**Product**
A self-propelled air cushion transporter: two like platforms that work in line and carry a rail coach body on its stands.

**Who needs it, and why**
A systems integrator is fitting out a rail coach works. Finished bodies block the overhead cranes, and the hall has no room for more track.

**Load and site**
- 60 t for the pair, 30 t on each platform.
- Each stand has two flat crossbeams, 300 mm wide and 1,620 mm apart on centres, with undersides 620 mm above the floor. Its legs are 2,700 mm apart, clear.
- Stands must rise at least 15 mm.
- The parked pair fits a bay 9 m long.
- Sealed concrete floor, falling up to 5 mm per metre. Pressure at landing: 5 N/mm² at most.
- Compressed air: 6.5 bar, 10 m³/min.
- One platform at a time goes on a 5 t crane.

**Use**
- Travel in any direction and turning on the spot, at 15 m/min or more when loaded.
- Four hours of movement on one battery charge.
- Routine service without a crane. No piece that comes off for it weighs over 40 kg.

**Safety**
- At rest within 0.3 m of a stop signal, from full speed. A stop on either platform stops both.
- A foot under the edge at landing bears 150 N at most.
- Pneumatics to ISO 4414.

**Business**
- 3 pairs a year.
- Price aim: €340,000 a pair. At most €5,000 for dies, moulds and patterns.
- The maker is a plate and sheet metal shop with its own machine shop. It can't machine a whole welded frame, and its milling machine takes pieces of up to about 1 m.

# The design

## What 34 tonnes on air asks for

I allow 4 t for a platform, so each floats (30,000 + 4,000) × 9.81 = 334 kN. The crane takes that 4 t with a tonne to spare.

On a fall of 5 mm per metre, the slope pulls 334 × 0.005 = 1.7 kN. I add 1.0 kN for drag on the air film, taken as 0.003 of the weight. The drive must give 2.7 kN per platform.

## Four choices that set the layout

| Question | Chosen | Rejected, and why |
|---|---|---|
| Cushions | four of 700 mm, 0.30 m² each: 83 kN at 2.8 bar | three: 111 kN and 3.7 bar each, over the rated 3 bar; six smaller: half as many trays and regulators again |
| Travel | two swivelling wheels on a diagonal | one wheel can't also control heading; fixed wheels can't go sideways |
| Traction power | air motors | electric: 2.7 kN at 15 m/min is 0.67 kW, or 40 A at 24 V and 70 % efficiency; four hours take 160 Ah |
| Stopping | vent the cushions and land on skids | wheel brakes: two wheels pressed with 7 kN each grip with 7 kN at a friction of 0.5, so 34 t needs 0.27 m, before any delay |

A platform is 2,470 mm wide over the trip rail, which leaves 115 mm to a stand's leg on each side. It is 3,950 mm long over the bumpers. The load pads stand 592 mm high, 28 mm under the crossbeams. The antenna is a quarter-wave stub that ends at 575 mm, under the deck's 580 mm: a longer whip of 330 mm would reach 715 mm, and its end of the platform couldn't lead under a stand. The cushions lift 50 mm, of which 4 mm closes the play over their trays, so the stand rises 18 mm.

## A frame that is never milled

The pads lie 1,152 mm from the centreline and the cushions 700 mm. A pad load of 73.5 kN thus bends the frame with 73.5 × 0.452 = 33 kN m. If the outer cross plate takes all of it, the pull in its top strip is 33,300 / 0.43 = 77 kN. Ledge and strip over a cable window have 924 mm² at a screw hole, so they see 83 MPa. S355 yields at 355 MPa, but the window's corners, the welds and fatigue have still to be worked out.

Castings would need patterns that the tooling limit rules out. The frame is therefore laser-cut plate and sawn section, MAG welded. What needs accuracy is bolted on and adjusted:

- **Rests:** a shim of 2 to 8 mm, cut to measure, brings all eight skids into one plane.
- **Cushion trays:** they slide in 4 mm under their seats and rise against them under load.
- **Drive plates:** they lie on peel shims.

Under each pad a 40 mm bar stands through the main beam. The deck rim bears on 641 mm² of its end, so 73.5 kN gives 115 MPa. With the pad off, the M24 thread takes a crane eye.

## Landing as the brake

Eight rests share 334 kN, 42 kN each, or 83 kN if only four touch. A skid's sole is about 24,700 mm², which gives 1.7 or 3.4 N/mm² on the floor. Acetal spares the concrete. At a friction of 0.35, two 16 mm dowels take 29 kN in shear, 72 MPa.

A speed monitor stops the pair above 20 m/min (0.33 m/s), which an empty platform could exceed. From that speed I allow 0.6 s to vent and land: 0.20 m. The slide at a friction of 0.2 adds 0.03 m.

The trip rail is a loose aluminium ring of about 21.7 kg on four shoulder screws. It can rise 52 mm, more than the lift, so a foot under its lip bears half its weight, 106 N.

Along both sides the rail's lip stands 10 mm further out than the bumper. Creeping at 0.3 m/min, the platform may move 12.5 mm after contact, and the bumper gives 13 mm. If both touched together, that would be too close for a leg caught there; as it is, the bumper is pressed by 2.5 mm at most.

## The wheel that presses, steers and pulls

- **Press:** a 125 mm cylinder at 6 bar gives 7.4 kN, or 7 kN after seal friction. Its 60 mm downward stroke covers the lift and 10 mm of hollow floor.
- **Pull:** 5 N m × 50 × 2 × 0.87 × 0.8 (pressure lost in hoses) gives 348 N m; I count on 340, or 2.7 kN at the tread. Two wheels give 5.4 kN against the 2.7 kN needed.
- **Speed:** 2,500 rpm / 100 is 25 rpm, close to 20 m/min.
- **Chain:** the peak of 520 N m on a 91 mm pitch radius pulls 5.7 kN.
- **Guides:** 4.2 kN of peak traction, 356 mm below the bushes, puts 0.74 kN m on each 50 mm post: 60 MPa.
- **Steering:** turning the pressed wheel on the spot takes about 0.6 × 7,000 × 0.025 = 105 N m. The worm gearmotor gives 1 × 100 × 0.45 × 5 × 0.95, about 210 N m, and locks itself.

The drives swing ±95°, enough for sideways travel.

## Materials and processes at three pairs a year

| Pieces | Material | Process and what it asks |
|---|---|---|
| Frame plates, beams | S355 | laser, saw, weld; hand holes reach the closed girders |
| Corner boxes, cabinet fronts, hoods | S235 | laser, fold; 6 mm sheet, inner bends of 8 mm |
| Lids, side decks, rails | aluminium 5052-H32 | laser; rails also folded |
| Turntables, drive plates | S355 | laser, then milled only at seats and recesses |
| Rests; skids | S355; acetal | saw and mill; mill |
| Axles, pinions | 42CrMo4 | turn, harden, grind; pinions hobbed |
| Guide posts, bushes | shaft steel, phosphor bronze | turn |
| Bumpers | EPDM | extrude, mitre; the one job for the tooling budget |
| Hose guides | PA12 | powder printing, no mould |

The drive plate, 1,050 × 630 mm, is slightly over the 1 m or so that the milling machine takes. Its seats span only 559 mm, but the maker has yet to confirm the clamping. The larger side deck would weigh about 104 kg in steel; in aluminium it weighs 35 kg.

Cushions, slewing rings, motors, cylinders, valves and safety controls are bought.

## Air, current and lines that swivel

Air enters by a DN 38 plug, then passes a ball valve, filter and dump valve into a header in the left girder. The ball valve vents its outlet when shut and can be padlocked, for ISO 4414. The first platform's outlet is a socket, so the supply hose can't be put on it.

Empty, the main cushions would need only 0.33 bar, where a 4 bar regulator has little to work with. Four small cushions carry the empty platform instead.

Controls draw 5 A, the valve amplifiers 5 A, and two steering motors 22 A for a tenth of the time. That is 12 A, or 49 Ah in four hours, from 100 Ah batteries.

Hoses run mainly on the left and cables mainly on the right. Lines to each drive lie in a slack S and meet the unit on its steering axis, so steering bends them without dragging them round.

## Order of assembly, and getting back in

1. Weld, pressure-test and paint the frame.
2. Measure it, cut the shims and fit the rests.
3. Lower in the drive units, built and chained on the bench.
4. Slide in the cushion trays from the sides.
5. Fit valves, sensors, batteries and wiring.
6. Fit end bumpers, trip rail, doors and lids; clip on the side bumpers last.

To change a cushion, the side rail comes off and a tray of about 24 kg slides out. A drive unit of about 250 kg does need a crane. Before release, wheels and chains must therefore be made to come out from below one by one, with the platform jacked up onto locked stands and the press cylinders vented; how to draw the pressed axle there has still to be worked out. The press cylinders keep their air after a stop, so each pilot block has a hand vent for its cylinder, under the middle lids.

## Check against the brief

| Target | Verdict |
|---|---|
| 60 t the pair | met for the cushions: 334 kN of 360 kN rated on each platform, with the load centred; off centre, a cushion can go from 83 to 120 kN at 4 bar; frame to be proof loaded |
| Between the legs | met: 2,470 mm over the rail's lip |
| Under the crossbeams | met at rest: 592 mm at the pads, 575 mm at the antenna, under 620 mm; not shown afloat, see below |
| Stand rises 15 mm | 18 mm by calculation, but only 15 mm, less the frame's sag, if the seats are welded 3 mm too high: they must be held closer than that; to be tested |
| 9 m bay | met: 8.0 m |
| Floor pressure | 3.4 N/mm² on four rests by calculation; impact to be tested |
| Air, 6.5 bar and 10 m³/min | not shown: pressure losses, and the consumption of four motors and eight cushions, must be summed from makers' data, and travel slowed toward 15 m/min if the air falls short; to be tested |
| 5 t crane | met: about 4 t |
| Any direction, 15 m/min | met by calculation: about 20 m/min; turning on the spot asks 87° of the drives' 95° for one platform alone, and up to 90° for the pair |
| Four hours | met by calculation: 49 of 100 Ah |
| Service pieces under 40 kg, no crane | met for lids, batteries and cushions: 35 kg at most; **missed for wheels and chains**, which come out with the drive unit; skids and small cushions need the platform raised |
| Stop in 0.3 m | 0.23 m by calculation; landing time to be tested |
| Stop on either platform | met: a link cable joins both stop chains, and a pulled plug is a stop |
| Foot load | 106 N by calculation; to be tested |
| ISO 4414 | lock-out and venting provided; conformity to be tested |
| €340,000 | not costed; laser-cut weldments and bought units have to be priced before release |
| €5,000 tooling | not costed; only the bumper needs a die, for which a quote is needed |

Weak spots, all still open:

- The antenna's stub stays under the deck, where steel surrounds it, so its radio range has to be tested before release.
- The 28 mm of entry room must also hold the lift of the small cushions, which has to be set on site. Their lift at 10 kN each must be known first, and others chosen if it is too much.
- At full lock the far drive's hose loop may lean on the steering encoder. It needs another route or a guard, which the model lacks.

Two changes due before release are not in the model yet: it still has wheels and chains that come out only with the drive unit, and a far hose loop without a new route or a guard.

design.py (build123d, millimetres) builds the pieces and their assembly, and ends with product, the parts list, where each made piece names the folder of its shop programs. Its other words: bodies: what moves as one, the first standing still; joins: how the copies of a body hold; joints: a tree, each at 0 in the pose drawn; stops: copies that meet at the end of a range; couples: gears, screws, belts and cables; rolls: how it runs on the floor; cables: drawn only; order: each copy with the way it comes from, and how far; show: about six seconds of the product at work; along: threaded on before the wire is fixed; carries: the load of its use; yearly: how many are made in a year; spec: the ratings, loads, sizes and flows of such a product; drives: what moves each axis; tools: tool points with their payload. Part 1 of 5:

FILE: design.py
"""Air cushion transporter for rail car bodies: two like platforms in line, 60 t together.

x runs across a platform, y along it, z up from the floor. Each platform floats on four air bearings and is moved
by two swivelling friction drives. Sizes are in millimetres; heights ending in _Z are above the floor, at rest.
"""

import math

from build123d import *


# ---------------------------------------------------------------- outside
PITCH = 4040  # from one parked platform to the next
HALF_W, HALF_L, DECK_Z = 1225, 1975, 580
HEAVY, PLATE, SKIN, SHEET, THIN = 20, 12, 8, 6, 3  # stock thicknesses
BEND_R = {THIN: 3, SHEET: 8, SKIN: 12}
NOSE_X, NOSE_Z = 600, 185  # half width and underside of the end cabinets
LOW_X, LOW_Y = 1130, 1880  # lower body
STEP_Z, STEP_FROM = 352, 1550
BOX_X, RIGHT_END, LEFT_END = 1180, 1735, 1580  # corner boxes
BEAM_X, BEAM_Y, BEAM_W, BEAM_H, BEAM_WALL, BEAM_R = 1210, 1080, 120, 220, 8, 16
BUMPER_D, BUMPER_H, BUMPER_Z = 45, 95, 250
PAD_W, PAD_L, PAD_Y, PAD_SCREWS = 115, 280, 810, 90
BAY_X, BAY_Y, CROSS_Y, GAP = 560, 1905, 930, 6  # the opening in the deck, its cross seams, the gap between lids
BOX_LID_X, BOX_RIM = 1140, 55  # the seams along the side and behind the front of a corner box
DOOR_X, DOOR_Z, DOOR_GAP, LOCK = 375, (232, 535), 3, (68, 373)
RAIL_Z, RAIL_BACK, RAIL_CORNER, RAIL_JOINT = (20, 115), 18, 125, 585  # from the line of the bumpers, on which its lip ends at both ends
SIDE_LIP = 10  # along the sides the lip stands so far out from that line, and touches before the bumper
LIP_CORNER = 24
TRIP_Y, TRIP_SWITCH, TRIP_Z = (-1745, 1430), (40, 39, 66), 96  # along the right side; width, depth and height; underside
AREA_X, AREA_SENSOR = 525, (110, 65, 70)
APRON_Y = LOW_Y - AREA_SENSOR[1]  # apron and sensors stay behind the line of the end walls, out of the rail's way
APRON_STEP = 430  # where the apron under a cabinet comes forward to the sensors
AIR_X, AIR_Z, HOOD_W, HOOD_D, HOOD_Z = 1000, 430, 300, 115, (380, 508)
AIR_HOLE = 53  # a coupling's nipple lies where the welded header puts it, and its backnuts cover the gap
HOOD_BAR_D, HOOD_BAR = 16, (128, 100)
LINK_SOCKET = (1085, 440)  # under each hood
DISPLAY, DISPLAY_SIZE, DISPLAY_CUT, DISPLAY_SCREWS = (918, 482), (190, 98), (156, 80), 87
STOP_BUTTON, KEY_SWITCH, READY_LAMP, ANTENNA = (1095, 492), (1049, 420), (1099, 420), (995, 385)
BUTTONS = [(902, 410), (940, 410), (1049, 376)]
MAIN_SWITCH, CHARGE_SOCKET = (920, 470), (780, 470)  # on the far right box
CORNER_LAMP, SIDE_LAMP = (1148, 540), (1230, 520)
INLET_LAMP = (1165, SIDE_LAMP[1])  # on the inlet box it stands 27 clear of the valve lever's swing
OBSTACLE, OBSTACLE_SIZE, OBSTACLE_SCREWS = (1450, 502), (160, 105, 25), 65
VENT, VENT_SIZE, VENT_SCREWS = (1860, 468), (116, 146), 62
TAPE_SENSOR, TAPE_SENSOR_SIZE = (205, 1850), (60, 67)
TRANSMITTER_AT, TRANSMITTER, CONSOLE = (995, 1340), (260, 170, 95), (210, 130, 65)
STICK_X, STICK_H, HANDLE_H, HANDLE_D = 55, 70, 110, 20
BUTTON_HOLE = 22.5  # IEC 60947-5-1, 22 mm

# ---------------------------------------------------------------- frame
BELLY_Z = 125
FLOOR_Z = BELLY_Z + PLATE
WALL_Z = 95  # the walls reach down behind the trip rail
TOP_Z = DECK_Z - SKIN
LEDGE_Z = TOP_Z - SKIN
SHELF_Z = STEP_Z - SKIN
WEB_X = NOSE_X - PLATE
BEAM_IN = BEAM_X - BEAM_W
BULKHEAD_Y, END_WALL_W = 1740, LOW_X - PLATE - NOSE_X
WELD_GAP = 0.3  # on the size of a hole that a pipe is welded into
LEDGE_W, CROSS_LEDGE_W, LID_LAP, BOX_LEDGE_LAP = 50, 80, 22, 20
GIRDER_Z = TOP_Z - BEAM_R - SKIN  # a girder's top flange meets the flat side of its beam
END_LID_SCREW_X = BAY_X / 2
MID_LID_PITCH = 372
CARRIER_W, CARRIER_H, CARRIER_WALL, CARRIER_R = 50, 90, 8, 12
CARRIER_Z, BUMPER_SCREW_Z = SHELF_Z - CARRIER_H / 2, BUMPER_Z + BUMPER_H / 2
BUMPER_R, BUMPER_WALL, BUMPER_BARB, BUMPER_LEAD = 4, 8, 4, 5  # a hollow profile, which gives 13 mm; its two lips clip behind a bar
BUMPER_BAR_W, BUMPER_BAR_SHORT, BUMPER_BUSH_D = 50, 10, 30  # a bar ends so far short of each end of its carrier
HINGE_AT, HINGE_PITCH, HINGE_PIN, HINGE_EYE = (415, 19), 180, (8, 12), 22  # its pin: from the cabinet's middle, and behind its front
HINGE_BOW, HINGE_LEG, HINGE_LUG_H = (68, 80), 75, 30  # the radii of the arm's bow, and the angle of its leg
SIDE_BUMPER_SCREWS = [600 * k for k in range(-3, 4)]
END_BUMPER_SCREWS = [-200, 200]
SIDE_BUMPER_L, END_BUMPER_L = 2 * (HALF_L - BUMPER_D), BOX_X - NOSE_X
LIFTING_D, LIFTING_THREAD, LIFTING_DEPTH = 40, 24, 40
WINDOW, WINDOW_X, WINDOW_Z, BOX_WINDOW_Y = (200, 80), 390, 495, 1400  # cable ways
BRACKET_Y, BRACKET_RIM = 645, 20  # 17 clear of the domes of both regulators, however those are turned
ENTRY_Z, ENTRY_PITCH, ENTRY_GRID, ENTRY_HOLE = 485, (16, 18), (9, 3), 10.5  # the sealed cable ways of a bulkhead
DRIVE_CABLE_D, DRIVE_CABLE_BEND = 10, 30  # the steering's 2 x 4 mm2 and an end hub's 26 x 0.25 mm2; their radius over the plugs
HAND_HOLE, HAND_HOLE_Y, HAND_HOLE_Z = (320, 190, 60), (240, 620), 270
ROOF_Z, HATCH_X, HATCH_Y, HATCH_WAY = 544, 500, (1708, 1862), (480, 1846)  # a cabinet's own roof, under the deck
HATCH_SCREW_X, HATCH_SCREW_IN = 245, 8
DOOR_WAY, DOOR_SEAL_W, DOOR_SWING = ((90, 355), (247, 520)), 10, 90  # the opening behind a door; swung out so far, that lifts off its hinges
GASKET_T, GASKET_FITTED = 4, 2.8  # foam, squeezed by 30 %
LAP_W, LAP_L = 40, 840
APRON_GAP = 2
VALVE_STEM, LEVER_L, LEVER_OUT, LEVER_HOLE, LUG = 52, 140, (11, 35), 75, 30
LEVER_SLOT = (32, 23)
HEADER, HEADER_WALL, HEADER_R, HEADER_Y = 80, 5, 8, (-990, 1350)
SOCKET_D, SOCKET_L = 110, 30
PIPE_D, PIPE_BORE, VALVE_FACE, BRANCH_UNION = 40, 24, 560, 14
PILOT_Y, MOTOR_VALVE_Y, FAR_REGULATOR_Y, NEAR_REGULATOR_Y = 130, 320, 520, 770
BRANCH_Y = [s * y for y in (PILOT_Y, MOTOR_VALVE_Y, FAR_REGULATOR_Y, NEAR_REGULATOR_Y) for s in (1, -1)]
G12, G34, G112 = (20.96, 1.814), (26.44, 1.814), (47.8, 2.309)  # ISO 228 pipe threads G1/2, G3/4, G1 1/2
CLEAR = {4: 4.5, 5: 5.5, 6: 6.6, 8: 9, 10: 11, 12: 13.5, 16: 17.5}  # ISO 273 medium
SUNK = {8: 17.92, 10: 22.4, 16: 33.6}  # ISO 10642 heads

# ---------------------------------------------------------------- trip rail
# The rails make one aluminium ring of 22 kg. It lies on the heads of four shoulder screws, which hang from short rubber mounts.
# It swings 20 mm every way, at about 11 N/mm, until its flange meets a wall. At any swing it is free to rise 52 mm, more than the lift:
# whatever gets under the lip afloat is not crushed by the landing, and bears half the ring's weight, 106 N.
# Each switch looks up at a screw head on the ring, and opens when that has risen 1 mm or moved 3 mm aside: at 55 N.
RAIL_SWING = 20
RAIL_DEPTH = HALF_W - LOW_X - RAIL_SWING
HANGER, HANGER_D, HANGER_L, HANGER_THREAD = 165, 40, 30, (12, 15)  # HANGER: inward from a corner of the bumpers; stud and insert
HANGER_STRETCH = 0.3  # 53 N on 180 N/mm
HANGER_SHOULDER = (10, 60)  # ISO 7379
HANGER_Z = BELLY_Z - HANGER_L - HANGER_STRETCH
RAIL_RISE = HANGER_SHOULDER[1] - SKIN
TARGET_OUT, TARGET_GAP, TRIP_NOSE = 32, 3, (12, 2)  # from the side wall; over the nose, set with a feeler gauge
TARGET_NUT, TARGET_WASHER, TARGET_HOLE = (10, 3), (18, 1.6), 11  # the target is set by 5 up or down and by 2.5 aside
BRIDGE_W, BRIDGE_Z, RAIL_NOTCH = 36, 185, TRIP_SWITCH[0] + 2 * RAIL_SWING + 4
TRIP_SCREW_Z, TRIP_CABLE_Z, TRIP_BACK, TRIP_GLAND, GLAND_D = 110, 152, 15, 12, 16
SPLICE_L, SPLICE_W, SPLICE_Z, SPLICE_SCREWS = 120, 60, 76, (30, 18)

# ---------------------------------------------------------------- cushions
CUSHION_X, CUSHION_Y, CUSHION_D, LIFT = 700, 850, 700, 50
TRAY_Z, TRAY_HALF, TRAY_BACK, TRAY_LIP_Z = 70, 373, 355, 10
TRAY_FLOAT = 4  # a tray slides in so far under its seats, which may be 3 out as welded, and rises against them under load
SEAT_D, SEAT_Z = 690, TRAY_Z + SKIN + TRAY_FLOAT
SEAT_H = BELLY_Z - SEAT_Z
CHAMBER_D, CHAMBER_WALL, CHAMBER_H = 457, 8, SEAT_H - SKIN
INLET_R, INLET_D, ORIFICE_D = 170, 86, 6
SEAL_D, SEAL_DEPTH = 70, 10
TRAY_BEVEL, TRAY_BEVEL_ANGLE = 6, 20
TRAY_SLOT, TRAY_EAR, TRAY_EAR_Z, HAND_SLOT, HAND_SLOT_AT = (20, 13), 40, 52, (100, 24), (250, 30)
TRAY_SHOULDER = (12, 10)  # ISO 7379
O_RING, O_GROOVE = (30, 3), (4, 2.3)  # bore and cord; width and depth, which squeezes it by 23 %
INLET_TOP_Z = 170
# A rest lands with 40 kN, or 80 if only four bear. Its acetal skid slides at a friction of 0.2 to 0.35, and it would take 0.57 to tip it unscrewed.
# At 0.6 and 80 kN, tipping about the skid's middle, a screw takes 22 kN of its preload of 38; two dowels take the shear.
REST_L, REST_W, REST_H, REST_IN, REST_X = 600, 80, 100, 365, 60  # REST_X: its middle, outward of the cushion's
REST_SHIM = 5  # cut from 2 to 8 thick, as the welded frame measures, so that all skids lie in one plane
REST_TOP_Z = BELLY_Z - REST_SHIM
REST_Z = REST_TOP_Z - REST_H
REST_SCREW_X, REST_ROWS, REST_SINK, TRAY_BOLT_Z = 240, (23, 63), 60, 36
DOWEL, DOWEL_X, DOWEL_DEPTH, DOWEL_HOLE = (16, 45), 100, 25, 16.2  # ISO 2338
SKID_L, SKID_W, SKID_T, SKID_R, SKID_BEVEL, SKID_PLAY = 440, 64, 25, 12, 3, 0.4
SKID_SCREW_X, SKID_SINK, SKID_THREAD = 150, (16, 12), 16
GROOVE_H, GROOVE_D, GROOVE_RAMP = 16, 10, (25, 6)
DISC_D, DISC_T, DISC_Z = 150, 15, 12
DIAPHRAGM_T, DIAPHRAGM_CLAMPED, CUSHION_RIM, FOLD = 3, 2.5, 6.5, (110, 146, 45)  # FOLD: its two radii and its height
IDLE_X, IDLE_Y, IDLE_D, IDLE_Z, PEDESTAL_D, PEDESTAL_WALL, FOOT_D = 860, 1480, 305, 30, 219, 8, 280
HEIGHT_SENSOR = (510, 300)
END_CABLE_HOLE, DRAIN_HOLE, CABLE_HOLE_D = (400, 1710), (-AIR_X, -1325), 24

# ---------------------------------------------------------------- drive units
DRIVE_X, DRIVE_Y, DRIVE_ROOM = 80, 1380, 345
STEER, PRESS_UP, PRESS_DOWN = 95, 10, 60
WHEEL_D, WHEEL_W = 250, 100
AXLE_Z = WHEEL_D / 2
FORK_Z, TABLE_Z, RING_H = 262, 306, 56
FACED = 2  # so deep is every seat milled into the rolled plate, and left unpainted
RING_Z = TABLE_Z + HEAVY - FACED
MOUNT_PLATE_Z = RING_Z + RING_H - FACED
MOUNT_TOP_Z = MOUNT_PLATE_Z + HEAVY
MOUNT_HALF, MOUNT_SCREWS = (525, 315), (500, 220)
BEARER, BEARER_L, SHIM = 120, 560, (40, 13, 2)
MODULE, RING_TEETH, PINION_TEETH, BACKLASH, PINION_W, PINION_Z = 5, 100, 20, 0.3, 44, 326
PINION_X = -MODULE * (RING_TEETH + PINION_TEETH) / 2
RING_BORE, RING_SPIGOT, RACE_R, INNER_BOLT_R, OUTER_BOLT_R, RING_BOLTS = 330, 344, 203, 185, 225, 8
TABLE_D, TABLE_GROOVE, TABLE_GROOVE_D = 484, (388, 420), 3
INNER_RING_SEAT, OUTER_RING_SEAT, CYLINDER_SEAT, BUSH_SEAT, POST_SEAT, ROD_SEAT = 410, (355, 515), 190, 118, 54, 36
PEG_R, PEG_D, PEG_L, LIMIT_ANGLE, STOP_ANGLE = 285, 24, 28, 98.5, 105  # the peg trips a switch at 96 degrees and meets a stop at 100
LIMIT_L, LIMIT_GAP = 60, 2  # a limit switch is set to half its range
GEARMOTOR_PILOT, GEARMOTOR_BOLT_R, GEARMOTOR_H, SHAFT_D = 70, 42.5, 92, 25
HEAD_RECESS, HEAD_RECESS_DEPTH = 108, 6  # the gearmotor's screw heads lie in it, 6 over the pinion; 4.7 in the thickest rolled plate
LIFTING_EYES = [(-460, 0), (300, 265), (300, -265)]  # M16, for hoisting the unit of 250 kg
COVER_X, COVER_HALF, COVER_Z, COVER_FOOT = (-366, -252), 63, 309, 30
CYLINDER_SIDE, CYLINDER_H, CYLINDER_PILOT, CYLINDER_BOLTS = 140, 152, 60, 55  # ISO 21287, 125 bore
POST_X, POST_D, POST_L, POST_SPIGOT, POST_SPIGOT_L = 122, 50, 210, 40, 16
POST_THREAD, POST_THREAD_L, POST_WASHER = 20, 36, (52, 21, 14)
BUSH_D, BUSH_L, BUSH_FLANGE, BUSH_FLANGE_T, BUSH_BOLT_R, BUSH_PLAY = 70, 120, 116, 12, 47, 0.2
LINE_HOLE, LINE_HOLE_D, MOTOR_PORT_X, PRESS_PORT = (-116, -88), 50, -130, (37, 40, 22)
GUIDE_SLOT, GUIDE_R, GUIDE_WALL, GUIDE_Y, GUIDE_H, GUIDE_FOOT = 15, 70, 5, (-45, 8), 74, 8
LIMITER_D, LIMITER_FLANGE, LIMITER_FLANGE_T = 16, 24, 2
CHEEK_X, CHEEK_TOP, CHEEK_FOOT, CHEEK_Z = 70, 90, 75, 50
HOUSING_D, HOUSING_L, HOUSING_FLANGE, HOUSING_FLANGE_T, HOUSING_BOLT_R, HOUSING_MOUTH = 100, 24, 140, 14, 60, 70
BEARING_BORE, BEARING_D, BEARING_W, BEARING_X = 40, 80, 28, 66  # 22208 in its wider, sealed form
COLLAR_D, WHEEL_SEAT, SPROCKET_SEAT, MOTOR_SEAT, END_PLAY = 52, 42, 38, 32, 0.5
HUB_X, CHAIN_X, HUB_END = 106, 116, 180  # where the wheel sprocket's hub begins, where the teeth of both begin, where both hubs end
BIG_HUB, SMALL_HUB = 95, 70
# At the peak of 520 N m the keys bear 71 MPa in the wheel, 101 in its sprocket and 97 in the motor's; at the rated torque two thirds of that.
WHEEL_KEY, SPROCKET_KEY = (12, 8, 90, 5), (10, 8, 70, 5)  # DIN 6885 A, two of each: width, height, length, depth in the shaft
HUB_KEYWAY, MOTOR_KEY_W = 3.3, 10
SHAFT_KEY_W, SHAFT_KEYWAY = 8, 15.8
WASHER_D, WASHER_T = 50, 10
CHAIN_PITCH, ROLLER_D, TOOTH_W, BIG_TEETH, SMALL_TEETH, LINKS = 19.05, 12.07, 11, 30, 15, 44  # ISO 606, 12B-1
CHAIN_CENTRES, CHAIN_RISE = 199.4, 10  # 0.2 short of taut
MOTOR_Y = CHAIN_CENTRES * math.cos(math.radians(CHAIN_RISE))
MOTOR_Z = AXLE_Z + CHAIN_CENTRES * math.sin(math.radians(CHAIN_RISE))
MOTOR_PILOT, MOTOR_PILOT_L, MOTOR_BOLT_R, MOTOR_L = 55, 36, 50, 215
TAKE_UP = (-1, 13)  # the motor slides so far in its slots: from the shortest new chain to one that is worn by 3 %
JACK_Y, JACK_OUT, JACK_LUG, MOTOR_WASHER_T = 140, 10, (21, 30), 2
ENCODER_SCREWS = 36
GUARD_Y, GUARD_Z, GUARD_D, GUARD_POST_L, GUARD_POSTS = (-108, 272), (17, 233), 87, 105, [(122, 108), (122, 188)]
STEER_DRIVER, END_HUB, BOX_SCREWS = (330, 130), (130, 272), 80
SLIP, GRIP = 0.03, 0.015  # off a spigot that slips in; on a seat that is pressed, k6
LEAD_IN = 1

# ---------------------------------------------------------------- electrics
BATTERY, BATTERY_AT, STRAP_W, STRAP_FOOT, BATTERY_LIP = (330, 172, 220), (-10, 300), 40, 45, 40
STRAP_PAD_GAP, MID_HUB = 8, (250, 200)
DIN_Z, DIN_L, DIN_SCREWS = 320, 900, 380
DIN_DEVICES = {"Contactor": (-400, 45, 95), "Fuse terminals": (-300, 110, 85), "Branch fuses": (-207, 72, 80), "Safety relay": (-143, 45, 100),
               "Input module": (-97, 45, 100), "Speed monitor": (-62, 23, 100), "Controller": (75, 240, 90), "Radio modem": (235, 70, 90),
               "Signal terminals": (360, 170, 75)}  # place on the rail, width, depth
BOARD, BOARD_T, BOARD_HOLES, BOARD_X, BOARD_Z, SPACER_L = (110, 80), 1.6, (49, 34), 180, 450, 12
CHARGER, CHARGER_AT, CHARGER_SCREWS = (200, 110, 70), (-230, 310), 110


# ---------------------------------------------------------------- modelling aids
BASE = (Align.CENTER, Align.CENTER, Align.MIN)
CUT = Mode.SUBTRACT
TURN = Rot(0, 0, 180)


def span(x0, x1, y0, y1, r=0, mode=Mode.ADD):
    """A rectangle by its edges, in the open sketch."""
    with Locations(((x0 + x1) / 2, (y0 + y1) / 2)):
        if r:
            RectangleRounded(abs(x1 - x0), abs(y1 - y0), r, mode=mode)
        else:
            Rectangle(abs(x1 - x0), abs(y1 - y0), mode=mode)


def holes(d, places):
    """Round holes in the open sketch."""
    with Locations(*places):
        Circle(d / 2, mode=CUT)


def cable_ways(places):
    """Slots for the grommets, in the open sketch."""
    with Locations(*places):
        SlotOverall(*WINDOW, mode=CUT)


def block(x0, x1, y0, y1, z0, z1, mode=Mode.ADD):
    """A box by its faces, in the open part."""
    with Locations(((x0 + x1) / 2, (y0 + y1) / 2, (z0 + z1) / 2)):
        Box(abs(x1 - x0), abs(y1 - y0), abs(z1 - z0), mode=mode)


def rod(d, start, end, places=((0, 0),), along="z", mode=Mode.ADD):
    """Cylinders along an axis, in the open part; places are the two other coordinates."""
    mid = (start + end) / 2
    spots = [{"x": (mid, a, b), "y": (a, mid, b), "z": (a, b, mid)}[along] for a, b in places]
    with Locations(*spots):
        Cylinder(d / 2, abs(end - start), rotation={"x": (0, 90, 0), "y": (90, 0, 0), "z": (0, 0, 0)}[along], mode=mode)


def bore(d, start, end, places=((0, 0),), along="z"):
    rod(d, start, end, places, along, CUT)


def drilled(d, floor, top):
    """What a 118 degree drill takes out along z, at its full diameter from top to floor."""
    with BuildPart() as tool:
        revolve(half_section([(0, floor - d / 2 * math.tan(math.radians(31))), (d / 2, floor), (d / 2, top), (0, top)]), Axis.Z)
    return tool.part


def countersink(size, places, z, depth, way=1):
    """Holes for ISO 10642 screws in the face at z, which looks up (way 1) or down."""
    with Locations(*[Location((x, y, z), (90 - 90 * way, 0, 0)) for x, y in places]):
        CounterSinkHole(CLEAR[size] / 2, SUNK[size] / 2, depth, 90)


def seat(d, places, z, depth, way=1):
    """Bored seats with a lead-in, in the face at z."""
    with Locations(*[Location((x, y, z), (90 - 90 * way, 0, 0)) for x, y in places]):
        CounterSinkHole(d / 2, d / 2 + LEAD_IN, depth, 90)


def polar(r, angle):
    return r * math.cos(math.radians(angle)), r * math.sin(math.radians(angle))


def circle_of(r, count, start=45, about=(0, 0)):
    return [(about[0] + x, about[1] + y) for x, y in (polar(r, start + 360 * k / count) for k in range(count))]


def mirrored(x, y):
    """Four places: far right, near right, near left, far left."""
    return [(x, y), (x, -y), (-x, -y), (-x, y)]


def opposed(x, y):
    return [(x, y), (-x, -y)]


def folded(points, t):
    """The section of a bent sheet, from the corners of its middle line."""
    with BuildSketch() as section:
        with BuildLine():
            FilletPolyline(*points, radius=BEND_R[t] + t / 2)
        trace(line_width=t)
    return section.sketch


def folded_tray(xs, ys, rim):
    """Thin sheet between those outer sizes, its floor from z = 0 up, and its four sides folded to z = rim."""
    t, corner = THIN / 2, THIN + BEND_R[THIN] + 1
    with BuildPart() as part:
        for plane, (a, b), (start, end), way in ((Plane.XZ.offset(-ys[0] - corner), xs, ys, (0, 1, 0)), (Plane.YZ.offset(xs[0] + corner), ys, xs, (1, 0, 0))):
            extrude(plane * folded([(a + t, rim), (a + t, t), (b - t, t), (b - t, rim)], THIN), amount=end - start - 2 * corner, dir=way)
    return part.part


def box_section(w, h, wall, r):
    with BuildSketch() as section:
        RectangleRounded(w, h, r)
        RectangleRounded(w - 2 * wall, h - 2 * wall, r - wall, mode=CUT)
    return section.sketch


def half_section(points):
    """The half section of a round piece about z, from its (radius, z) corners."""
    with BuildSketch(Plane.XZ) as section:
        Polygon(*points, align=None)
    return section.sketch


def ring_outline(d, inside, length):
    """The half section of a plain ring with broken edges."""
    r, i, c = d / 2, inside / 2, LEAD_IN / 2
    return [(i + c, 0), (r - c, 0), (r, c), (r, length - c), (r - c, length), (i + c, length), (i, length - c), (i, c)]


def gear_outline(teeth, root_r=0.3 * MODULE):
    """Involute teeth of 20 degrees, one of them on +x."""
    pitch, pressure = MODULE * teeth / 2, math.radians(20)
    base, tip, root = pitch * math.cos(pressure), pitch + MODULE, pitch - 1.25 * MODULE

    def half_tooth(r):
        roll = math.acos(min(base / r, 1))
        return math.degrees((math.pi * MODULE / 2 - BACKLASH) / (2 * pitch) + math.tan(pressure) - pressure - math.tan(roll) + roll)

    def flank(r, side):
        return polar(r, 180 / teeth + side * (180 / teeth - half_tooth(r)))

    foot = max(base, root)
    radii = [foot, (foot + pitch) / 2, pitch, pitch + MODULE / 2, tip + 0.5]
    with BuildSketch() as gap:
        with BuildLine():
            for side in (1, -1):
                ThreePointArc(*[flank(r, side) for r in radii[:3]])
                ThreePointArc(*[flank(r, side) for r in radii[2:]])
                if foot > root:
                    Line(flank(root, side), flank(foot, side))
            ThreePointArc(flank(root, 1), polar(root, 180 / teeth), flank(root, -1))
            ThreePointArc(flank(radii[-1], 1), polar(radii[-1], 180 / teeth), flank(radii[-1], -1))
        make_face()
        fillet([v for v in gap.vertices() if math.hypot(v.X, v.Y) < root + 0.01], root_r)
    with BuildSketch() as outline:
        Circle(tip)
        with PolarLocations(0, teeth):
            add(gap.sketch, mode=CUT)
    return outline.sketch


# ---------------------------------------------------------------- welded frame
REST_PLACES = [(x + math.copysign(REST_X, x), y + s * REST_IN, s) for x, y in mirrored(CUSHION_X, CUSHION_Y) for s in (1, -1)]
REST_HOLES = [(s * REST_SCREW_X, row) for s in (1, -1) for row in REST_ROWS]
REST_DOWELS, SKID_SCREWS = [[(s * x, REST_W / 2) for s in (1, -1)] for x in (DOWEL_X, SKID_SCREW_X)]
STRAP_IN = BATTERY[1] + 2 * THIN + 1
STRAP_HALF = STRAP_IN + STRAP_FOOT - 18
STRAP_SCREWS = [(BATTERY_AT[0] + s * STRAP_HALF, BATTERY_AT[1]) for s in (1, -1)]
MID_HUB_SCREWS = [(MID_HUB[0], s * MID_HUB[1] + a * BOX_SCREWS) for s in (1, -1) for a in (1, -1)]
CABLE_HOLES = mirrored(*END_CABLE_HOLE) + [DRAIN_HOLE]
HATCH_SCREWS = [(k * HATCH_SCREW_X, y) for y in (HATCH_Y[0] + HATCH_SCREW_IN, HATCH_Y[1] - HATCH_SCREW_IN) for k in range(-2, 3)]
DUMP_L, FILTER_L, BALL_VALVE_L = 120, 130, 110
BALL_VALVE_Y = HEADER_Y[0] - SOCKET_L - DUMP_L - FILTER_L
STEM_Y = BALL_VALVE_Y - VALVE_STEM
SPACERS = [(s * BOARD_X + x, BOARD_Z + z) for s in (1, -1) for x, z in mirrored(*BOARD_HOLES)]


def over_rests(points):
    """Where those points of a rest lie in the belly plate, for all eight."""
    return [(x + a, y + s * b) for x, y, s in REST_PLACES for a, b in points]


def make_belly_plate():
    """The frame's bottom flange, and the roof of the damping chambers"""
    with BuildPart() as part:
        with BuildSketch():
            Rectangle(2 * (LOW_X - PLATE), 2 * (LOW_Y - PLATE))
            for s in (1, -1):
                span(-WEB_X, WEB_X, s * BULKHEAD_Y, s * LOW_Y, mode=CUT)
            holes(2 * DRIVE_ROOM, opposed(DRIVE_X, DRIVE_Y))
            holes(PIPE_D + WELD_GAP, mirrored(CUSHION_X - INLET_R, CUSHION_Y))
            holes(CABLE_HOLE_D, CABLE_HOLES)
            holes(G12[0], mirrored(IDLE_X, IDLE_Y))
            holes(18, mirrored(*HEIGHT_SENSOR))  # M18 x 1
            holes(12, over_rests(REST_HOLES))
            holes(DOWEL_HOLE, over_rests(REST_DOWELS))
            holes(8, STRAP_SCREWS + mirrored(HALF_W - HANGER, HALF_L - HANGER))
            holes(5, MID_HUB_SCREWS)
        extrude(amount=PLATE)
    return part.part


def make_web():
    """The inner web of a side girder; its ends are the cheeks of the cabinets."""
    wall = LOW_Y - PLATE
    half = [(wall, FLOOR_Z), (wall, NOSE_Z), (HALF_L, NOSE_Z), (HALF_L, TOP_Z)]
    with BuildPart() as part:
        with BuildSketch() as outline:
            Polygon(*half, *[(-y, z) for y, z in reversed(half)], align=None)
            fillet([v for v in outline.vertices() if abs(v.X) > LOW_Y and v.Y < STEP_Z], BEND_R[SHEET] + SHEET)
            cable_ways([(s * BOX_WINDOW_Y, WINDOW_Z) for s in (1, -1)])
            holes(PIPE_D + WELD_GAP, [(y, AIR_Z) for y in BRANCH_Y])
            with Locations(*[(s * y, HAND_HOLE_Z) for y in HAND_HOLE_Y for s in (1, -1)]):  # torch and spray gun reach the cells by these
                RectangleRounded(*HAND_HOLE, mode=CUT)
            holes(90, [(s * VENT[0], VENT[1]) for s in (1, -1)])
            holes(5, [(s * VENT[0], VENT[1] + a * VENT_SCREWS) for s in (1, -1) for a in (1, -1)])
        extrude(amount=PLATE)
    return part.part


def make_side_wall():
    """It reaches down behind the trip rail, and ends that rail's swing at any height."""
    with BuildPart() as part:
        with BuildSketch():
            span(-LOW_Y, LOW_Y, WALL_Z, SHELF_Z)
            holes(10, [(y, TRIP_SCREW_Z) for y in TRIP_Y])
            holes(TRIP_GLAND + 1, [(y, TRIP_CABLE_Z) for y in TRIP_Y])
        extrude(amount=PLATE)
    return part.part


def make_end_wall():
    with BuildPart() as part:
        with BuildSketch():
            span(-END_WALL_W / 2, END_WALL_W / 2, WALL_Z, SHELF_Z)
        extrude(amount=PLATE)
    return part.part


def make_cross_plate():
    """A cross beam between the webs"""
    with BuildPart() as part:
        with BuildSketch():
            span(-WEB_X, WEB_X, FLOOR_Z, LEDGE_Z)
            cable_ways([(s * WINDOW_X, WINDOW_Z) for s in (1, -1)])
        extrude(amount=PLATE)
    return part.part


def make_cable_bracket():
    """Carries the hoses or the cables between two cross plates"""
    with BuildPart() as part:
        with BuildSketch() as outline:
            h = WINDOW[1] / 2 + BRACKET_RIM
            span(WINDOW_X - WINDOW[0] / 2 - BRACKET_RIM, WEB_X, WINDOW_Z - h, WINDOW_Z + h)
            fillet(outline.vertices().group_by(Axis.X)[0], WINDOW[1] / 2)
            cable_ways([(WINDOW_X, WINDOW_Z)])
        extrude(amount=PLATE)
    return part.part


def make_bulkhead():
    """The last cross beam, and the mounting plate of a cabinet"""
    with BuildPart() as part:
        with BuildSketch():
            span(-WEB_X, WEB_X, FLOOR_Z, ROOF_Z)
            cable_ways([(s * WINDOW_X, ENTRY_Z) for s in (1, -1)])
            holes(5, [(s * DIN_SCREWS, DIN_Z) for s in (1, -1)])
            holes(5, [(CHARGER_AT[0] + s * CHARGER_SCREWS, CHARGER_AT[1]) for s in (1, -1)])
            holes(4, SPACERS)
        extrude(amount=PLATE)
    return part.part


def make_cabinet_roof():
    """Closes a cabinet under the deck, and sheds what falls through the lids' seams into the drive bay"""
    with BuildPart() as part:
        with BuildSketch():
            span(-WEB_X, WEB_X, HATCH_Y[0], HALF_L - SHEET)
            span(-HATCH_WAY[0], HATCH_WAY[0], BULKHEAD_Y, HATCH_WAY[1], 4, CUT)
            holes(5, HATCH_SCREWS)
        extrude(amount=SKIN)
    return part.part


def hatch_outline():
    with BuildSketch() as outline:
        span(-HATCH_X, HATCH_X, *HATCH_Y, 4)
        holes(CLEAR[5], HATCH_SCREWS)
    return outline.sketch


def make_hatch():
    """The rail and its devices go in by this"""
    with BuildPart() as part:
        extrude(hatch_outline(), amount=THIN)
    return part.part


def make_hatch_gasket():
    """Foam, against dust and dripping water"""
    with BuildPart() as part:
        with BuildSketch():
            add(hatch_outline())
            span(-HATCH_WAY[0], HATCH_WAY[0], BULKHEAD_Y, HATCH_WAY[1], 4, CUT)
        extrude(amount=GASKET_T)
    return part.part


def make_rib():
    """Leads the load from the main beam to the cushion seats"""
    with BuildPart() as part:
        with BuildSketch():
            span(NOSE_X, LOW_X - PLATE, FLOOR_Z, SHELF_Z)
            span(NOSE_X, BEAM_IN, SHELF_Z, TOP_Z)
            with Locations((AIR_X, AIR_Z)):
                RectangleRounded(HEADER + WELD_GAP, HEADER + WELD_GAP, HEADER_R, mode=CUT)
        extrude(amount=PLATE)
    return part.part


def make_girder_plate():
    """The top flange of a side girder, between two ribs"""
    with BuildPart() as part:
        with BuildSketch():
            Rectangle(BEAM_IN - NOSE_X, CROSS_Y - PLATE)
        extrude(amount=SKIN)
    return part.part


def make_main_beam():
    """EN 10210 hollow section 220 x 120 x 8."""
    with BuildPart() as part:
        extrude(Plane.XZ * box_section(BEAM_W, BEAM_H, BEAM_WALL, BEAM_R), amount=BEAM_Y - SKIN, both=True)
        x = (BEAM_W - PAD_W) / 2
        bore(LIFTING_D + WELD_GAP, -BEAM_H, BEAM_H, [(x, s * PAD_Y) for s in (1, -1)])
        tips = [(x, s * PAD_Y + a * PAD_SCREWS) for s in (1, -1) for a in (1, -1)]
        bore(CLEAR[12], 0, BEAM_H, tips)  # room for the tips of the pads' screws
    return part.part


def make_lifting_socket():
    """Stands through the main beam under a load pad and takes its load; with the pad off it takes an M24 swivel eye"""
    with BuildPart() as part:
        rod(LIFTING_D, 0, BEAM_H)
        bore(LIFTING_THREAD, BEAM_H - LIFTING_DEPTH, BEAM_H)
    return part.part


def make_beam_cap():
    with BuildPart() as part:
        with BuildSketch():
            Rectangle(BEAM_W, BEAM_H)
            holes(10, [(0, 0)])  # vent
        extrude(amount=SKIN)
    return part.part


def carrier(length, screws):
    """A hollow section 90 x 50 x 8 behind a bumper, along y"""
    with BuildPart() as part:
        extrude(Plane.XZ * box_section(CARRIER_W, CARRIER_H, CARRIER_WALL, CARRIER_R), amount=length / 2, both=True)
        bore(8, 0, CARRIER_W, [(y, BUMPER_SCREW_Z - CARRIER_Z) for y in screws], "x")
    return part.part


def make_side_carrier():
    return carrier(2 * LOW_Y, SIDE_BUMPER_SCREWS)


def make_end_carrier():
    return carrier(END_BUMPER_L, END_BUMPER_SCREWS)


def make_shelf():
    """Flat bar 90 x 8 that closes the lower body along its side."""
    with BuildPart() as part:
        Box(BOX_X - BEAM_IN, 2 * STEP_FROM, SKIN, align=BASE)
    return part.part


def make_step():
    with BuildPart() as part:
        Box(BOX_X - NOSE_X, HALF_L - BUMPER_D - STEP_FROM, SKIN, align=BASE)
    return part.part


def make_wear_plate():
    """Lies on the step under a hose coupling."""
    with BuildPart() as part:
        with BuildSketch():
            RectangleRounded(550, 255, 10)
        extrude(amount=SHEET)
    return part.part


def box_wall(end, hand, front, window=None, side=(SIDE_LAMP,)):
    """The front and side of a corner box, about its outer corner; hand 1 has the front on the left of that corner."""
    t = SHEET / 2

    def on_front(places):
        return [(hand * (x - BOX_X), z - STEP_Z) for x, z in places]

    def on_side(places):
        return [(end - y, z - STEP_Z) for y, z in places]

    with BuildPart() as part:
        extrude(folded([(hand * (NOSE_X - BOX_X), t), (-hand * t, t), (-hand * t, end - BEAM_Y)], SHEET), amount=TOP_Z - STEP_Z, dir=(0, 0, 1))
        for d, places in front:
            bore(d, 0, SHEET, on_front(places), "y")
        if window:
            (x, z), (w, h) = on_front([window])[0], DISPLAY_CUT
            block(x - w / 2, x + w / 2, 0, SHEET, z - h / 2, z + h / 2, CUT)
        bore(BUTTON_HOLE, -SHEET, SHEET, on_side([OBSTACLE, *side]), "x")
        bore(5, -SHEET, SHEET, on_side([(OBSTACLE[0] + s * OBSTACLE_SCREWS, OBSTACLE[1]) for s in (1, -1)]), "x")
    return part.part


def make_control_box():
    return box_wall(RIGHT_END, 1, [(BUTTON_HOLE, [STOP_BUTTON, KEY_SWITCH, READY_LAMP, *BUTTONS]), (16.5, [ANTENNA]),
                                   (5, [(DISPLAY[0] + s * DISPLAY_SCREWS, DISPLAY[1]) for s in (1, -1)])], DISPLAY)


def make_charging_box():
    return box_wall(RIGHT_END, -1, [(BUTTON_HOLE, [STOP_BUTTON, MAIN_SWITCH, CHARGE_SOCKET])])


def make_inlet_box():
    """The slot in its side bears the valve lever, wherever along the box the row of valves ends"""
    wall = box_wall(LEFT_END, -1, [(AIR_HOLE, [(AIR_X, AIR_Z)]), (BUTTON_HOLE, [CORNER_LAMP, LINK_SOCKET])], side=[INLET_LAMP])
    with BuildPart() as part:
        add(wall)
        with BuildSketch(Plane.YZ):
            with Locations((LEFT_END + STEM_Y, AIR_Z - STEP_Z)):
                SlotOverall(*LEVER_SLOT)
        extrude(amount=SHEET, mode=CUT)
    return part.part


def make_outlet_box():
    return box_wall(LEFT_END, 1, [(AIR_HOLE, [(AIR_X, AIR_Z)]), (BUTTON_HOLE, [CORNER_LAMP, LINK_SOCKET])])


def make_lock_lug():
    """The shut valve lever stops against it, and a padlock goes through both"""
    with BuildPart() as part:
        with BuildSketch() as outline:
            span(0, LEVER_OUT[1], -LUG / 2, LUG / 2)
            fillet(outline.vertices().group_by(Axis.X)[-1], 8)
            holes(10, [(sum(LEVER_OUT) / 2, 0)])
        extrude(amount=SHEET)
    return part.part


def make_hood():
    """Keeps feet and stands off a hose coupling."""
    x, z = (HOOD_W - SHEET) / 2, HOOD_Z[1] - HOOD_Z[0] - SHEET / 2
    with BuildPart() as part:
        extrude(Plane.XZ * folded([(-x, 0), (-x, z), (x, z), (x, 0)], SHEET), amount=HOOD_D, dir=(0, -1, 0))
    return part.part


def make_hood_floor():
    with BuildPart() as part:
        with BuildSketch():
            span(-HOOD_W / 2, HOOD_W / 2, -HOOD_D, 0)
        extrude(amount=SHEET)
    return part.part


def make_hood_bar():
    """One stands in each front corner of a hood; they guide the hose and take its whip check."""
    with BuildPart() as part:
        rod(HOOD_BAR_D, 0, HOOD_Z[1] - HOOD_Z[0] - SHEET)
    return part.part


def make_cabinet_front():
    """The front and floor of an end cabinet, about the middle of its lower front edge."""
    t = SHEET / 2
    with BuildPart() as part:
        extrude(Plane.YZ * folded([(t, TOP_Z - NOSE_Z), (t, t), (HALF_L - BULKHEAD_Y, t)], SHEET), amount=WEB_X, both=True)
        block(-DOOR_X, DOOR_X, 0, SHEET, DOOR_Z[0] - NOSE_Z, DOOR_Z[1] - NOSE_Z, CUT)
        bore(24, 0, SHEET, [(s * TAPE_SENSOR[0], HALF_L - TAPE_SENSOR[1]) for s in (1, -1)])  # M24 x 1.5, so that both tape sensors lie on one line
        bore(CLEAR[10], 0, SHEET, [(s * AREA_X, HALF_L - APRON_Y - AREA_SENSOR[1] / 2) for s in (1, -1)])
    return part.part


def make_apron():
    """Closes the slot under a cabinet, between its area sensors; its ends come forward beside them."""
    t, end = THIN / 2, AREA_X - AREA_SENSOR[0] / 2 - APRON_GAP
    half = [(APRON_STEP, t), (APRON_STEP, t + APRON_Y - LOW_Y), (end, t + APRON_Y - LOW_Y)]
    with BuildPart() as part:
        extrude(folded([(-x, y) for x, y in reversed(half)] + half, THIN), amount=NOSE_Z - WALL_Z, dir=(0, 0, 1))
    return part.part


def make_door_stop():
    """The frame and mullion behind the doors"""
    (inner, outer), (low, high) = DOOR_WAY
    with BuildPart() as part:
        with BuildSketch():
            span(-DOOR_X - 20, DOOR_X + 20, DOOR_Z[0] - 20, ROOF_Z)
            for s in (1, -1):
                span(s * inner, s * outer, low, high, 4, CUT)
            holes(8, [(s * LOCK[0], LOCK[1]) for s in (1, -1)])
        extrude(amount=SKIN)
    return part.part


def make_door_gasket():
    """Foam, against dust and dripping water"""
    (inner, outer), (low, high), w = *DOOR_WAY, DOOR_SEAL_W
    with BuildPart() as part:
        with BuildSketch():
            span(inner - w, outer + w, low - w, high + w, 4 + w)
            span(inner, outer, low, high, 4, CUT)
        extrude(amount=GASKET_T)
    return part.part


def make_door():
    """It hangs on two concealed hinges, and its lock draws it onto the gasket."""
    with BuildPart() as part:
        with BuildSketch():
            span(DOOR_GAP / 2, DOOR_X - DOOR_GAP, DOOR_Z[0] + DOOR_GAP, DOOR_Z[1] - DOOR_GAP, 3)
            holes(CLEAR[8], [LOCK])
        extrude(amount=SHEET)
    return part.part


PAD_IN, PAD_ENDS = BEAM_X - PAD_W, (PAD_Y - PAD_L / 2, PAD_Y + PAD_L / 2)


def make_deck_rim():
    """The fixed edge of the deck round one end: the rims of the cabinet and of both corner boxes, and the seats of two load pads."""
    def side(end):
        return [(BAY_X, BAY_Y), (BAY_X, end - BOX_RIM), (BOX_LID_X, end - BOX_RIM), (BOX_LID_X, PAD_ENDS[1]), (PAD_IN, PAD_ENDS[1]), (PAD_IN, PAD_ENDS[0]),
                (BEAM_X, PAD_ENDS[0]), (BEAM_X, BEAM_Y), (BOX_X, BEAM_Y), (BOX_X, end), (NOSE_X, end), (NOSE_X, HALF_L)]

    pads = [s * (BEAM_X - PAD_W / 2) for s in (1, -1)]
    with BuildPart() as part:
        with BuildSketch() as outline:
            Polygon(*side(RIGHT_END), *[(-x, y) for x, y in reversed(side(LEFT_END))], align=None)
            fillet([v for v in outline.vertices() if abs(v.X) > BOX_LID_X + 1 and v.Y > STEP_FROM], BEND_R[SHEET] + SHEET)
            holes(8, [(x, PAD_Y + a * PAD_SCREWS) for x in pads for a in (1, -1)])
            holes(LIFTING_THREAD + 4, [(x, PAD_Y) for x in pads])
        extrude(amount=SKIN)
    return part.part


def make_long_ledge():
    """Flat bar 50 x 8 under the edges of the lids"""
    with BuildPart() as part:
        Box(LEDGE_W, 2 * (HALF_L - SHEET), SKIN, align=BASE)
    return part.part


def make_cross_ledge():
    """Flat bar 80 x 8; the end lids are screwed to its +y side and the middle lids to the other"""
    with BuildPart() as part:
        Box(2 * (WEB_X - LEDGE_W), CROSS_LEDGE_W, SKIN, align=BASE)
        bore(8, 0, SKIN, [(s * END_LID_SCREW_X, LID_LAP) for s in (1, -1)] + [(s * MID_LID_PITCH, -LID_LAP) for s in (1, 0, -1)])
    return part.part


BOX_LID_MID = (BAY_X + BOX_LID_X) / 2


def box_opening(end):
    """Width, length and middle of the opening over a corner box."""
    return BOX_LID_X - BAY_X, end - BOX_RIM - BEAM_Y, (BOX_LID_MID, (end - BOX_RIM + BEAM_Y) / 2)


def box_lid_screws(end):
    return [(0, s * (box_opening(end)[1] / 2 - LID_LAP)) for s in (1, -1)]


def box_ledge(end):
    """A frame under the opening of a corner box; its tongue, beside the main beam, lies under the side deck"""
    front, land = end - BOX_RIM, CROSS_LEDGE_W / 2
    with BuildPart() as part:
        with BuildSketch():
            span(NOSE_X, BOX_LID_X + BOX_LEDGE_LAP, BEAM_Y, front + BOX_LEDGE_LAP)
            span(NOSE_X, BEAM_IN - GAP, BEAM_Y - land, BEAM_Y)
            span(NOSE_X + BOX_LEDGE_LAP, BOX_LID_X - BOX_LEDGE_LAP, BEAM_Y + land, front - land + 4, 10, CUT)
            holes(8, [(BOX_LID_MID, y) for y in (BEAM_Y - LID_LAP, BEAM_Y + LID_LAP, front - LID_LAP)])
        extrude(amount=SKIN)
    return part.part


def make_long_box_ledge():
    return box_ledge(RIGHT_END)


def make_short_box_ledge():
    return box_ledge(LEFT_END)


def make_bearer():
    """EN 10056 angle 120 x 120 x 12 that carries a drive unit"""
    with BuildPart() as part:
        with BuildSketch():
            span(0, BEARER, 0, PLATE)
            span(0, PLATE, 0, BEARER)
        extrude(amount=BEARER_L / 2, both=True)
        bore(12, 0, PLATE, [(WEB_X - MOUNT_SCREWS[0], s * MOUNT_SCREWS[1]) for s in (1, -1)], "y")
    return part.part


def tube(d, wall, length):
    with BuildPart() as part:
        rod(d, 0, length)
        bore(d - 2 * wall, 0, length)
    return part.part


def make_chamber_ring():
    """With its floor it encloses 5 litres of air that damp a cushion; welded airtight"""
    return tube(CHAMBER_D, CHAMBER_WALL, CHAMBER_H)

def make_chamber_floor():
    """It also bears the middle of a tray"""
    with BuildPart() as part:
        with BuildSketch():
            Circle(CHAMBER_D / 2)
            holes(INLET_D + WELD_GAP, [(-INLET_R, 0)])
        extrude(amount=SKIN)
    return part.part


def make_seat_ring():
    """A rolled hoop that backs the rim of a tray"""
    return tube(SEAT_D, SKIN, SEAT_H)


def make_pedestal():
    """Carries an idle cushion; welded airtight, it feeds that and damps it with 2.7 litres"""
    return tube(PEDESTAL_D, PEDESTAL_WALL, BELLY_Z - IDLE_Z - PLATE)


def make_pedestal_foot():
    """Tapped G1/2 for the idle cushion's hollow stud"""
    with BuildPart() as part:
        rod(FOOT_D, 0, PLATE)
        bore(G12[0], 0, PLATE)
    return part.part


def make_inlet_pipe():
    """Leads the air through a damping chamber, which its orifice opens on; it holds the inlet seal, and is tapped G3/4 on top"""
    length = INLET_TOP_Z - SEAT_Z
    with BuildPart() as part:
        rod(INLET_D, 0, SEAT_H)
        rod(PIPE_D, SEAT_H, length)
        bore(PIPE_BORE, 0, length)
        bore(SEAL_D, 0, SEAL_DEPTH)
        bore(G34[0], length - 22, length)
        bore(ORIFICE_D, 0, INLET_D / 2, [(0, SKIN + CHAMBER_H / 2)], "x")
    return part.part


def make_branch_pipe():
    """Tube 40 x 8, tapped G3/4 at its free end"""
    length = AIR_X - HEADER / 2 - VALVE_FACE - BRANCH_UNION
    with BuildPart() as part:
        rod(PIPE_D, 0, length)
        bore(PIPE_BORE, 0, length)
        bore(G34[0], length - 22, length)
    return part.part


def make_air_header():
    """The air main, a hollow section 80 x 80 x 5 inside the left girder"""
    with BuildPart() as part:
        extrude(Plane.XZ.offset(-HEADER_Y[0]) * box_section(HEADER, HEADER, HEADER_WALL, HEADER_R), amount=HEADER_Y[0] - HEADER_Y[1])
        bore(PIPE_BORE, 0, HEADER, [(y, 0) for y in BRANCH_Y], "x")
    return part.part


def make_header_socket():
    """Closes an end of the air main, threaded G1 1/2"""
    with BuildPart() as part:
        revolve(half_section(ring_outline(SOCKET_D, G112[0], SOCKET_L)), Axis.Z)
    return part.part


# ---------------------------------------------------------------- lids, pads, bumpers and rails
END_LID_L, END_LID_Y = BAY_Y - CROSS_Y, (BAY_Y + CROSS_Y) / 2
END_LID_SCREWS = [(0, s * (END_LID_L / 2 - LID_LAP)) for s in (1, -1)]
MID_LID_SCREWS = [(0, s * (CROSS_Y - LID_LAP)) for s in (1, -1)]
END_RAIL_L, END_RAIL_X = HALF_W - RAIL_CORNER - RAIL_JOINT, (HALF_W - RAIL_CORNER + RAIL_JOINT) / 2
SIDE_RAIL_L, RAIL_INSIDE = HALF_L - RAIL_CORNER, RAIL_BACK + THIN
TARGET_Z = TRIP_Z + TRIP_SWITCH[2] + TRIP_NOSE[1] + TARGET_GAP


def lid(w, length, screws):
    """A flush aluminium lid for an opening of that size, 17 kg at most; a suction handle lifts it."""
    with BuildPart() as part:
        with BuildSketch():
            RectangleRounded(w - GAP, length - GAP, 4)
        extrude(amount=SKIN)
        countersink(8, screws, SKIN, SKIN)
    return part.part


def make_end_lid():
    return lid(BAY_X, END_LID_L, END_LID_SCREWS)


def make_middle_lid():
    return lid(MID_LID_PITCH, 2 * CROSS_Y, MID_LID_SCREWS)


def make_long_box_lid():
    return lid(*box_opening(RIGHT_END)[:2], box_lid_screws(RIGHT_END))


def make_short_box_lid():
    return lid(*box_opening(LEFT_END)[:2], box_lid_screws(LEFT_END))


def deck_screws(end, side):
    return [(side * BOX_LID_MID, y) for y in (BOX_RIM + LID_LAP - end, LID_LAP - BEAM_Y, BEAM_Y - LID_LAP)]


def side_deck(end, side):
    """One aluminium cover from the front of the near corner box to the far box's lid; between the load pads it reaches the edge of the beam."""
    g = GAP / 2
    edge = [(BEAM_X, PAD_ENDS[0] - g), (PAD_IN - g, PAD_ENDS[0] - g), (PAD_IN - g, PAD_ENDS[1] + g), (BOX_LID_X - g, PAD_ENDS[1] + g)]
    near, far = [edge + [(BOX_LID_X - g, y - g), (BAY_X + g, y - g)] for y in (end - BOX_RIM, BEAM_Y)]
    outline = [(side * x, y) for x, y in far] + [(side * x, -y) for x, y in reversed(near)]
    with BuildPart() as part:
        with BuildSketch() as plate:
            Polygon(*outline[::side], align=None)
            fillet(plate.vertices(), 4)
        extrude(amount=SKIN)
        countersink(8, deck_screws(end, side), SKIN, SKIN)
    return part.part


def make_right_deck():
    return side_deck(RIGHT_END, 1)


def make_left_deck():
    return side_deck(LEFT_END, -1)


def make_lap_strip():
    """Flat bar 40 x 8, welded under one lid; it closes the seam to the next, which lies on it"""
    with BuildPart() as part:
        Box(LAP_W, LAP_L, SKIN, align=BASE)
    return part.part


def make_load_pad():
    """The stand bears on four of these."""
    with BuildPart() as part:
        with BuildSketch():
            RectangleRounded(PAD_W, PAD_L, 8)
        extrude(amount=PLATE)
        countersink(8, [(0, s * PAD_SCREWS) for s in (1, -1)], PLATE, PLATE)
    return part.part


def bumper_profile():
    """The section of the rubber profile, about the middle of its back."""
    h, slot, w = BUMPER_H / 2, BUMPER_BAR_W / 2, BUMPER_WALL
    throat = slot - BUMPER_BARB
    outline = [(BUMPER_D, h), (0, h), (0, throat + BUMPER_LEAD), (BUMPER_LEAD, throat), (SKIN, throat), (SKIN, slot), (2 * SKIN, slot)]
    hollow = [(BUMPER_D - w, h - w), (w, h - w), (w, slot + w), (2 * SKIN + w, slot + w)]
    with BuildSketch() as section:
        for half, mode in ((outline, Mode.ADD), (hollow, CUT)):
            Polygon(*half, *[(x, -z) for x, z in reversed(half)], align=None, mode=mode)
        fillet([v for v in section.vertices() if abs(v.Y) > h - 1], BUMPER_R)
    return section.sketch


def bumper(length, mitres):
    """A smooth rubber profile along y, its back at x = 0 and of that length. Its mitres are bonded to the next, so that it runs on round the corner."""
    with BuildPart() as part:
        extrude(Plane.XZ * bumper_profile(), amount=length / 2 + 2 * BUMPER_D, both=True)
        for s in (1, -1):
            split(bisect_by=Plane((0, s * length / 2, 0), z_dir=(1 if s in mitres else 0, -s, 0)))
    return part.part


def make_side_bumper():
    return bumper(SIDE_BUMPER_L, (1, -1))


def make_end_bumper():
    return bumper(END_BUMPER_L, (1,))


def bumper_bar(carrier_length, screws):
    """Flat bar 50 x 8, screwed to a carrier over bushes; the bumper is clipped onto it, and hides its screws"""
    with BuildPart() as part:
        Box(BUMPER_BAR_W, carrier_length - 2 * BUMPER_BAR_SHORT, SKIN, align=BASE)
        countersink(8, [(0, y) for y in screws], SKIN, SKIN)
    return part.part


def make_side_bumper_bar():
    return bumper_bar(2 * LOW_Y, SIDE_BUMPER_SCREWS)


def make_end_bumper_bar():
    return bumper_bar(END_BUMPER_L, END_BUMPER_SCREWS)


def make_bumper_bush():
    """Holds a bumper bar off its carrier by the thickness of the rubber's lips"""
    return tube(BUMPER_BUSH_D, (BUMPER_BUSH_D - CLEAR[8]) / 2, SKIN)


def rail(start, end, splices=(), switches=(), lip=0):
    """A length of the trip rail along y: top flange, upright and lip; x = 0 is the line of the bumpers."""
    t, x = THIN / 2, -RAIL_BACK - THIN / 2
    with BuildPart() as part:
        section = folded([(-RAIL_DEPTH, RAIL_Z[1] - t), (x, RAIL_Z[1] - t), (x, RAIL_Z[0] + t), (lip, RAIL_Z[0] + t)], THIN)
        extrude(Plane.XZ.offset(-start) * section, amount=end - start, dir=(0, 1, 0))
        for y in splices:
            bore(CLEAR[8], -RAIL_INSIDE, -RAIL_BACK, [(y, SPLICE_Z + s * SPLICE_SCREWS[1]) for s in (1, -1)], "x")
        for y in switches:  # the flange is notched, so that the rail rises past a switch at any swing
            block(-RAIL_DEPTH, TRIP_SWITCH[1] + 2 - RAIL_DEPTH, y - RAIL_NOTCH / 2, y + RAIL_NOTCH / 2, RAIL_Z[1] - THIN, RAIL_Z[1], CUT)
    return part.part


def make_side_rail():
    """Half a side; the two halves are butt welded and dressed flush"""
    return rail(-SIDE_RAIL_L, 0, [SPLICE_SCREWS[0] - SIDE_RAIL_L], TRIP_Y[:1], SIDE_LIP)


def make_second_side_rail():
    return rail(0, SIDE_RAIL_L, [SIDE_RAIL_L - SPLICE_SCREWS[0]], TRIP_Y[1:], SIDE_LIP)


def make_end_rail():
    return rail(-END_RAIL_L / 2, END_RAIL_L / 2)


def make_middle_rail():
    return rail(2 - RAIL_JOINT, RAIL_JOINT - 2, [s * (RAIL_JOINT - SPLICE_SCREWS[0]) for s in (1, -1)])


def make_target_bridge():
    """Stands over a trip switch, about that switch's nose, and holds the screw which it watches."""
    y, z = RAIL_NOTCH / 2 + 1.5 * THIN, BRIDGE_Z - THIN / 2
    with BuildPart() as part:
        extrude(Plane.YZ.offset(RAIL_SWING - TARGET_OUT) * folded([(-y, RAIL_Z[1]), (-y, z), (y, z), (y, RAIL_Z[1])], THIN), amount=BRIDGE_W, dir=(1, 0, 0))
        bore(TARGET_HOLE, BRIDGE_Z - THIN, BRIDGE_Z)
    return part.part


def make_rail_corner():
    """The upright of a rail's corner, about the corner of the bumpers."""
    x = -RAIL_BACK - THIN / 2
    with BuildPart() as part:
        extrude(folded([(-RAIL_CORNER, x), (x, x), (x, -RAIL_CORNER)], THIN), amount=RAIL_Z[1] - RAIL_Z[0] - 2 * THIN, dir=(0, 0, 1))
    return part.part


def make_corner_plate():
    """The foot or the cap of a rail's corner; its +x edge lies along the platform's side, so it is turned over at every other corner"""
    with BuildPart() as part:
        with BuildSketch() as outline:
            span(-RAIL_CORNER, SIDE_LIP, -RAIL_CORNER, 0)
            fillet(outline.vertices().group_by(Axis.X)[-1].sort_by(Axis.Y)[-1], LIP_CORNER)
            span(-RAIL_CORNER, -RAIL_DEPTH, -RAIL_CORNER, -RAIL_DEPTH, mode=CUT)
        extrude(amount=THIN)
    return part.part


def make_hanger_plate():
    """A gusset in a rail's corner. It lies on the head of a hanger screw and slides up its shoulder, which tilts in the countersink"""
    back = -HANGER - HANGER_D / 2 - 5
    half = [(-RAIL_INSIDE, -RAIL_INSIDE - 6), (-RAIL_INSIDE, -RAIL_CORNER), (HANGER_D / 2 - HANGER, back)]
    with BuildPart() as part:
        with BuildSketch():
            Polygon(*[(y, x) for x, y in half], (back, back), *reversed(half), align=None)
        extrude(amount=SKIN)
        countersink(HANGER_SHOULDER[0], [(-HANGER, -HANGER)], SKIN, SKIN)
    return part.part


def make_splice():
    """Flat bar 60 x 12, welded behind a corner or an end rail; the next rail is screwed to it, and comes off alone to free the trays"""
    with BuildPart() as part:
        Box(SPLICE_L, SPLICE_W, PLATE, align=BASE)
        bore(8, 0, PLATE, [(SPLICE_SCREWS[0], s * SPLICE_SCREWS[1]) for s in (1, -1)])
    return part.part
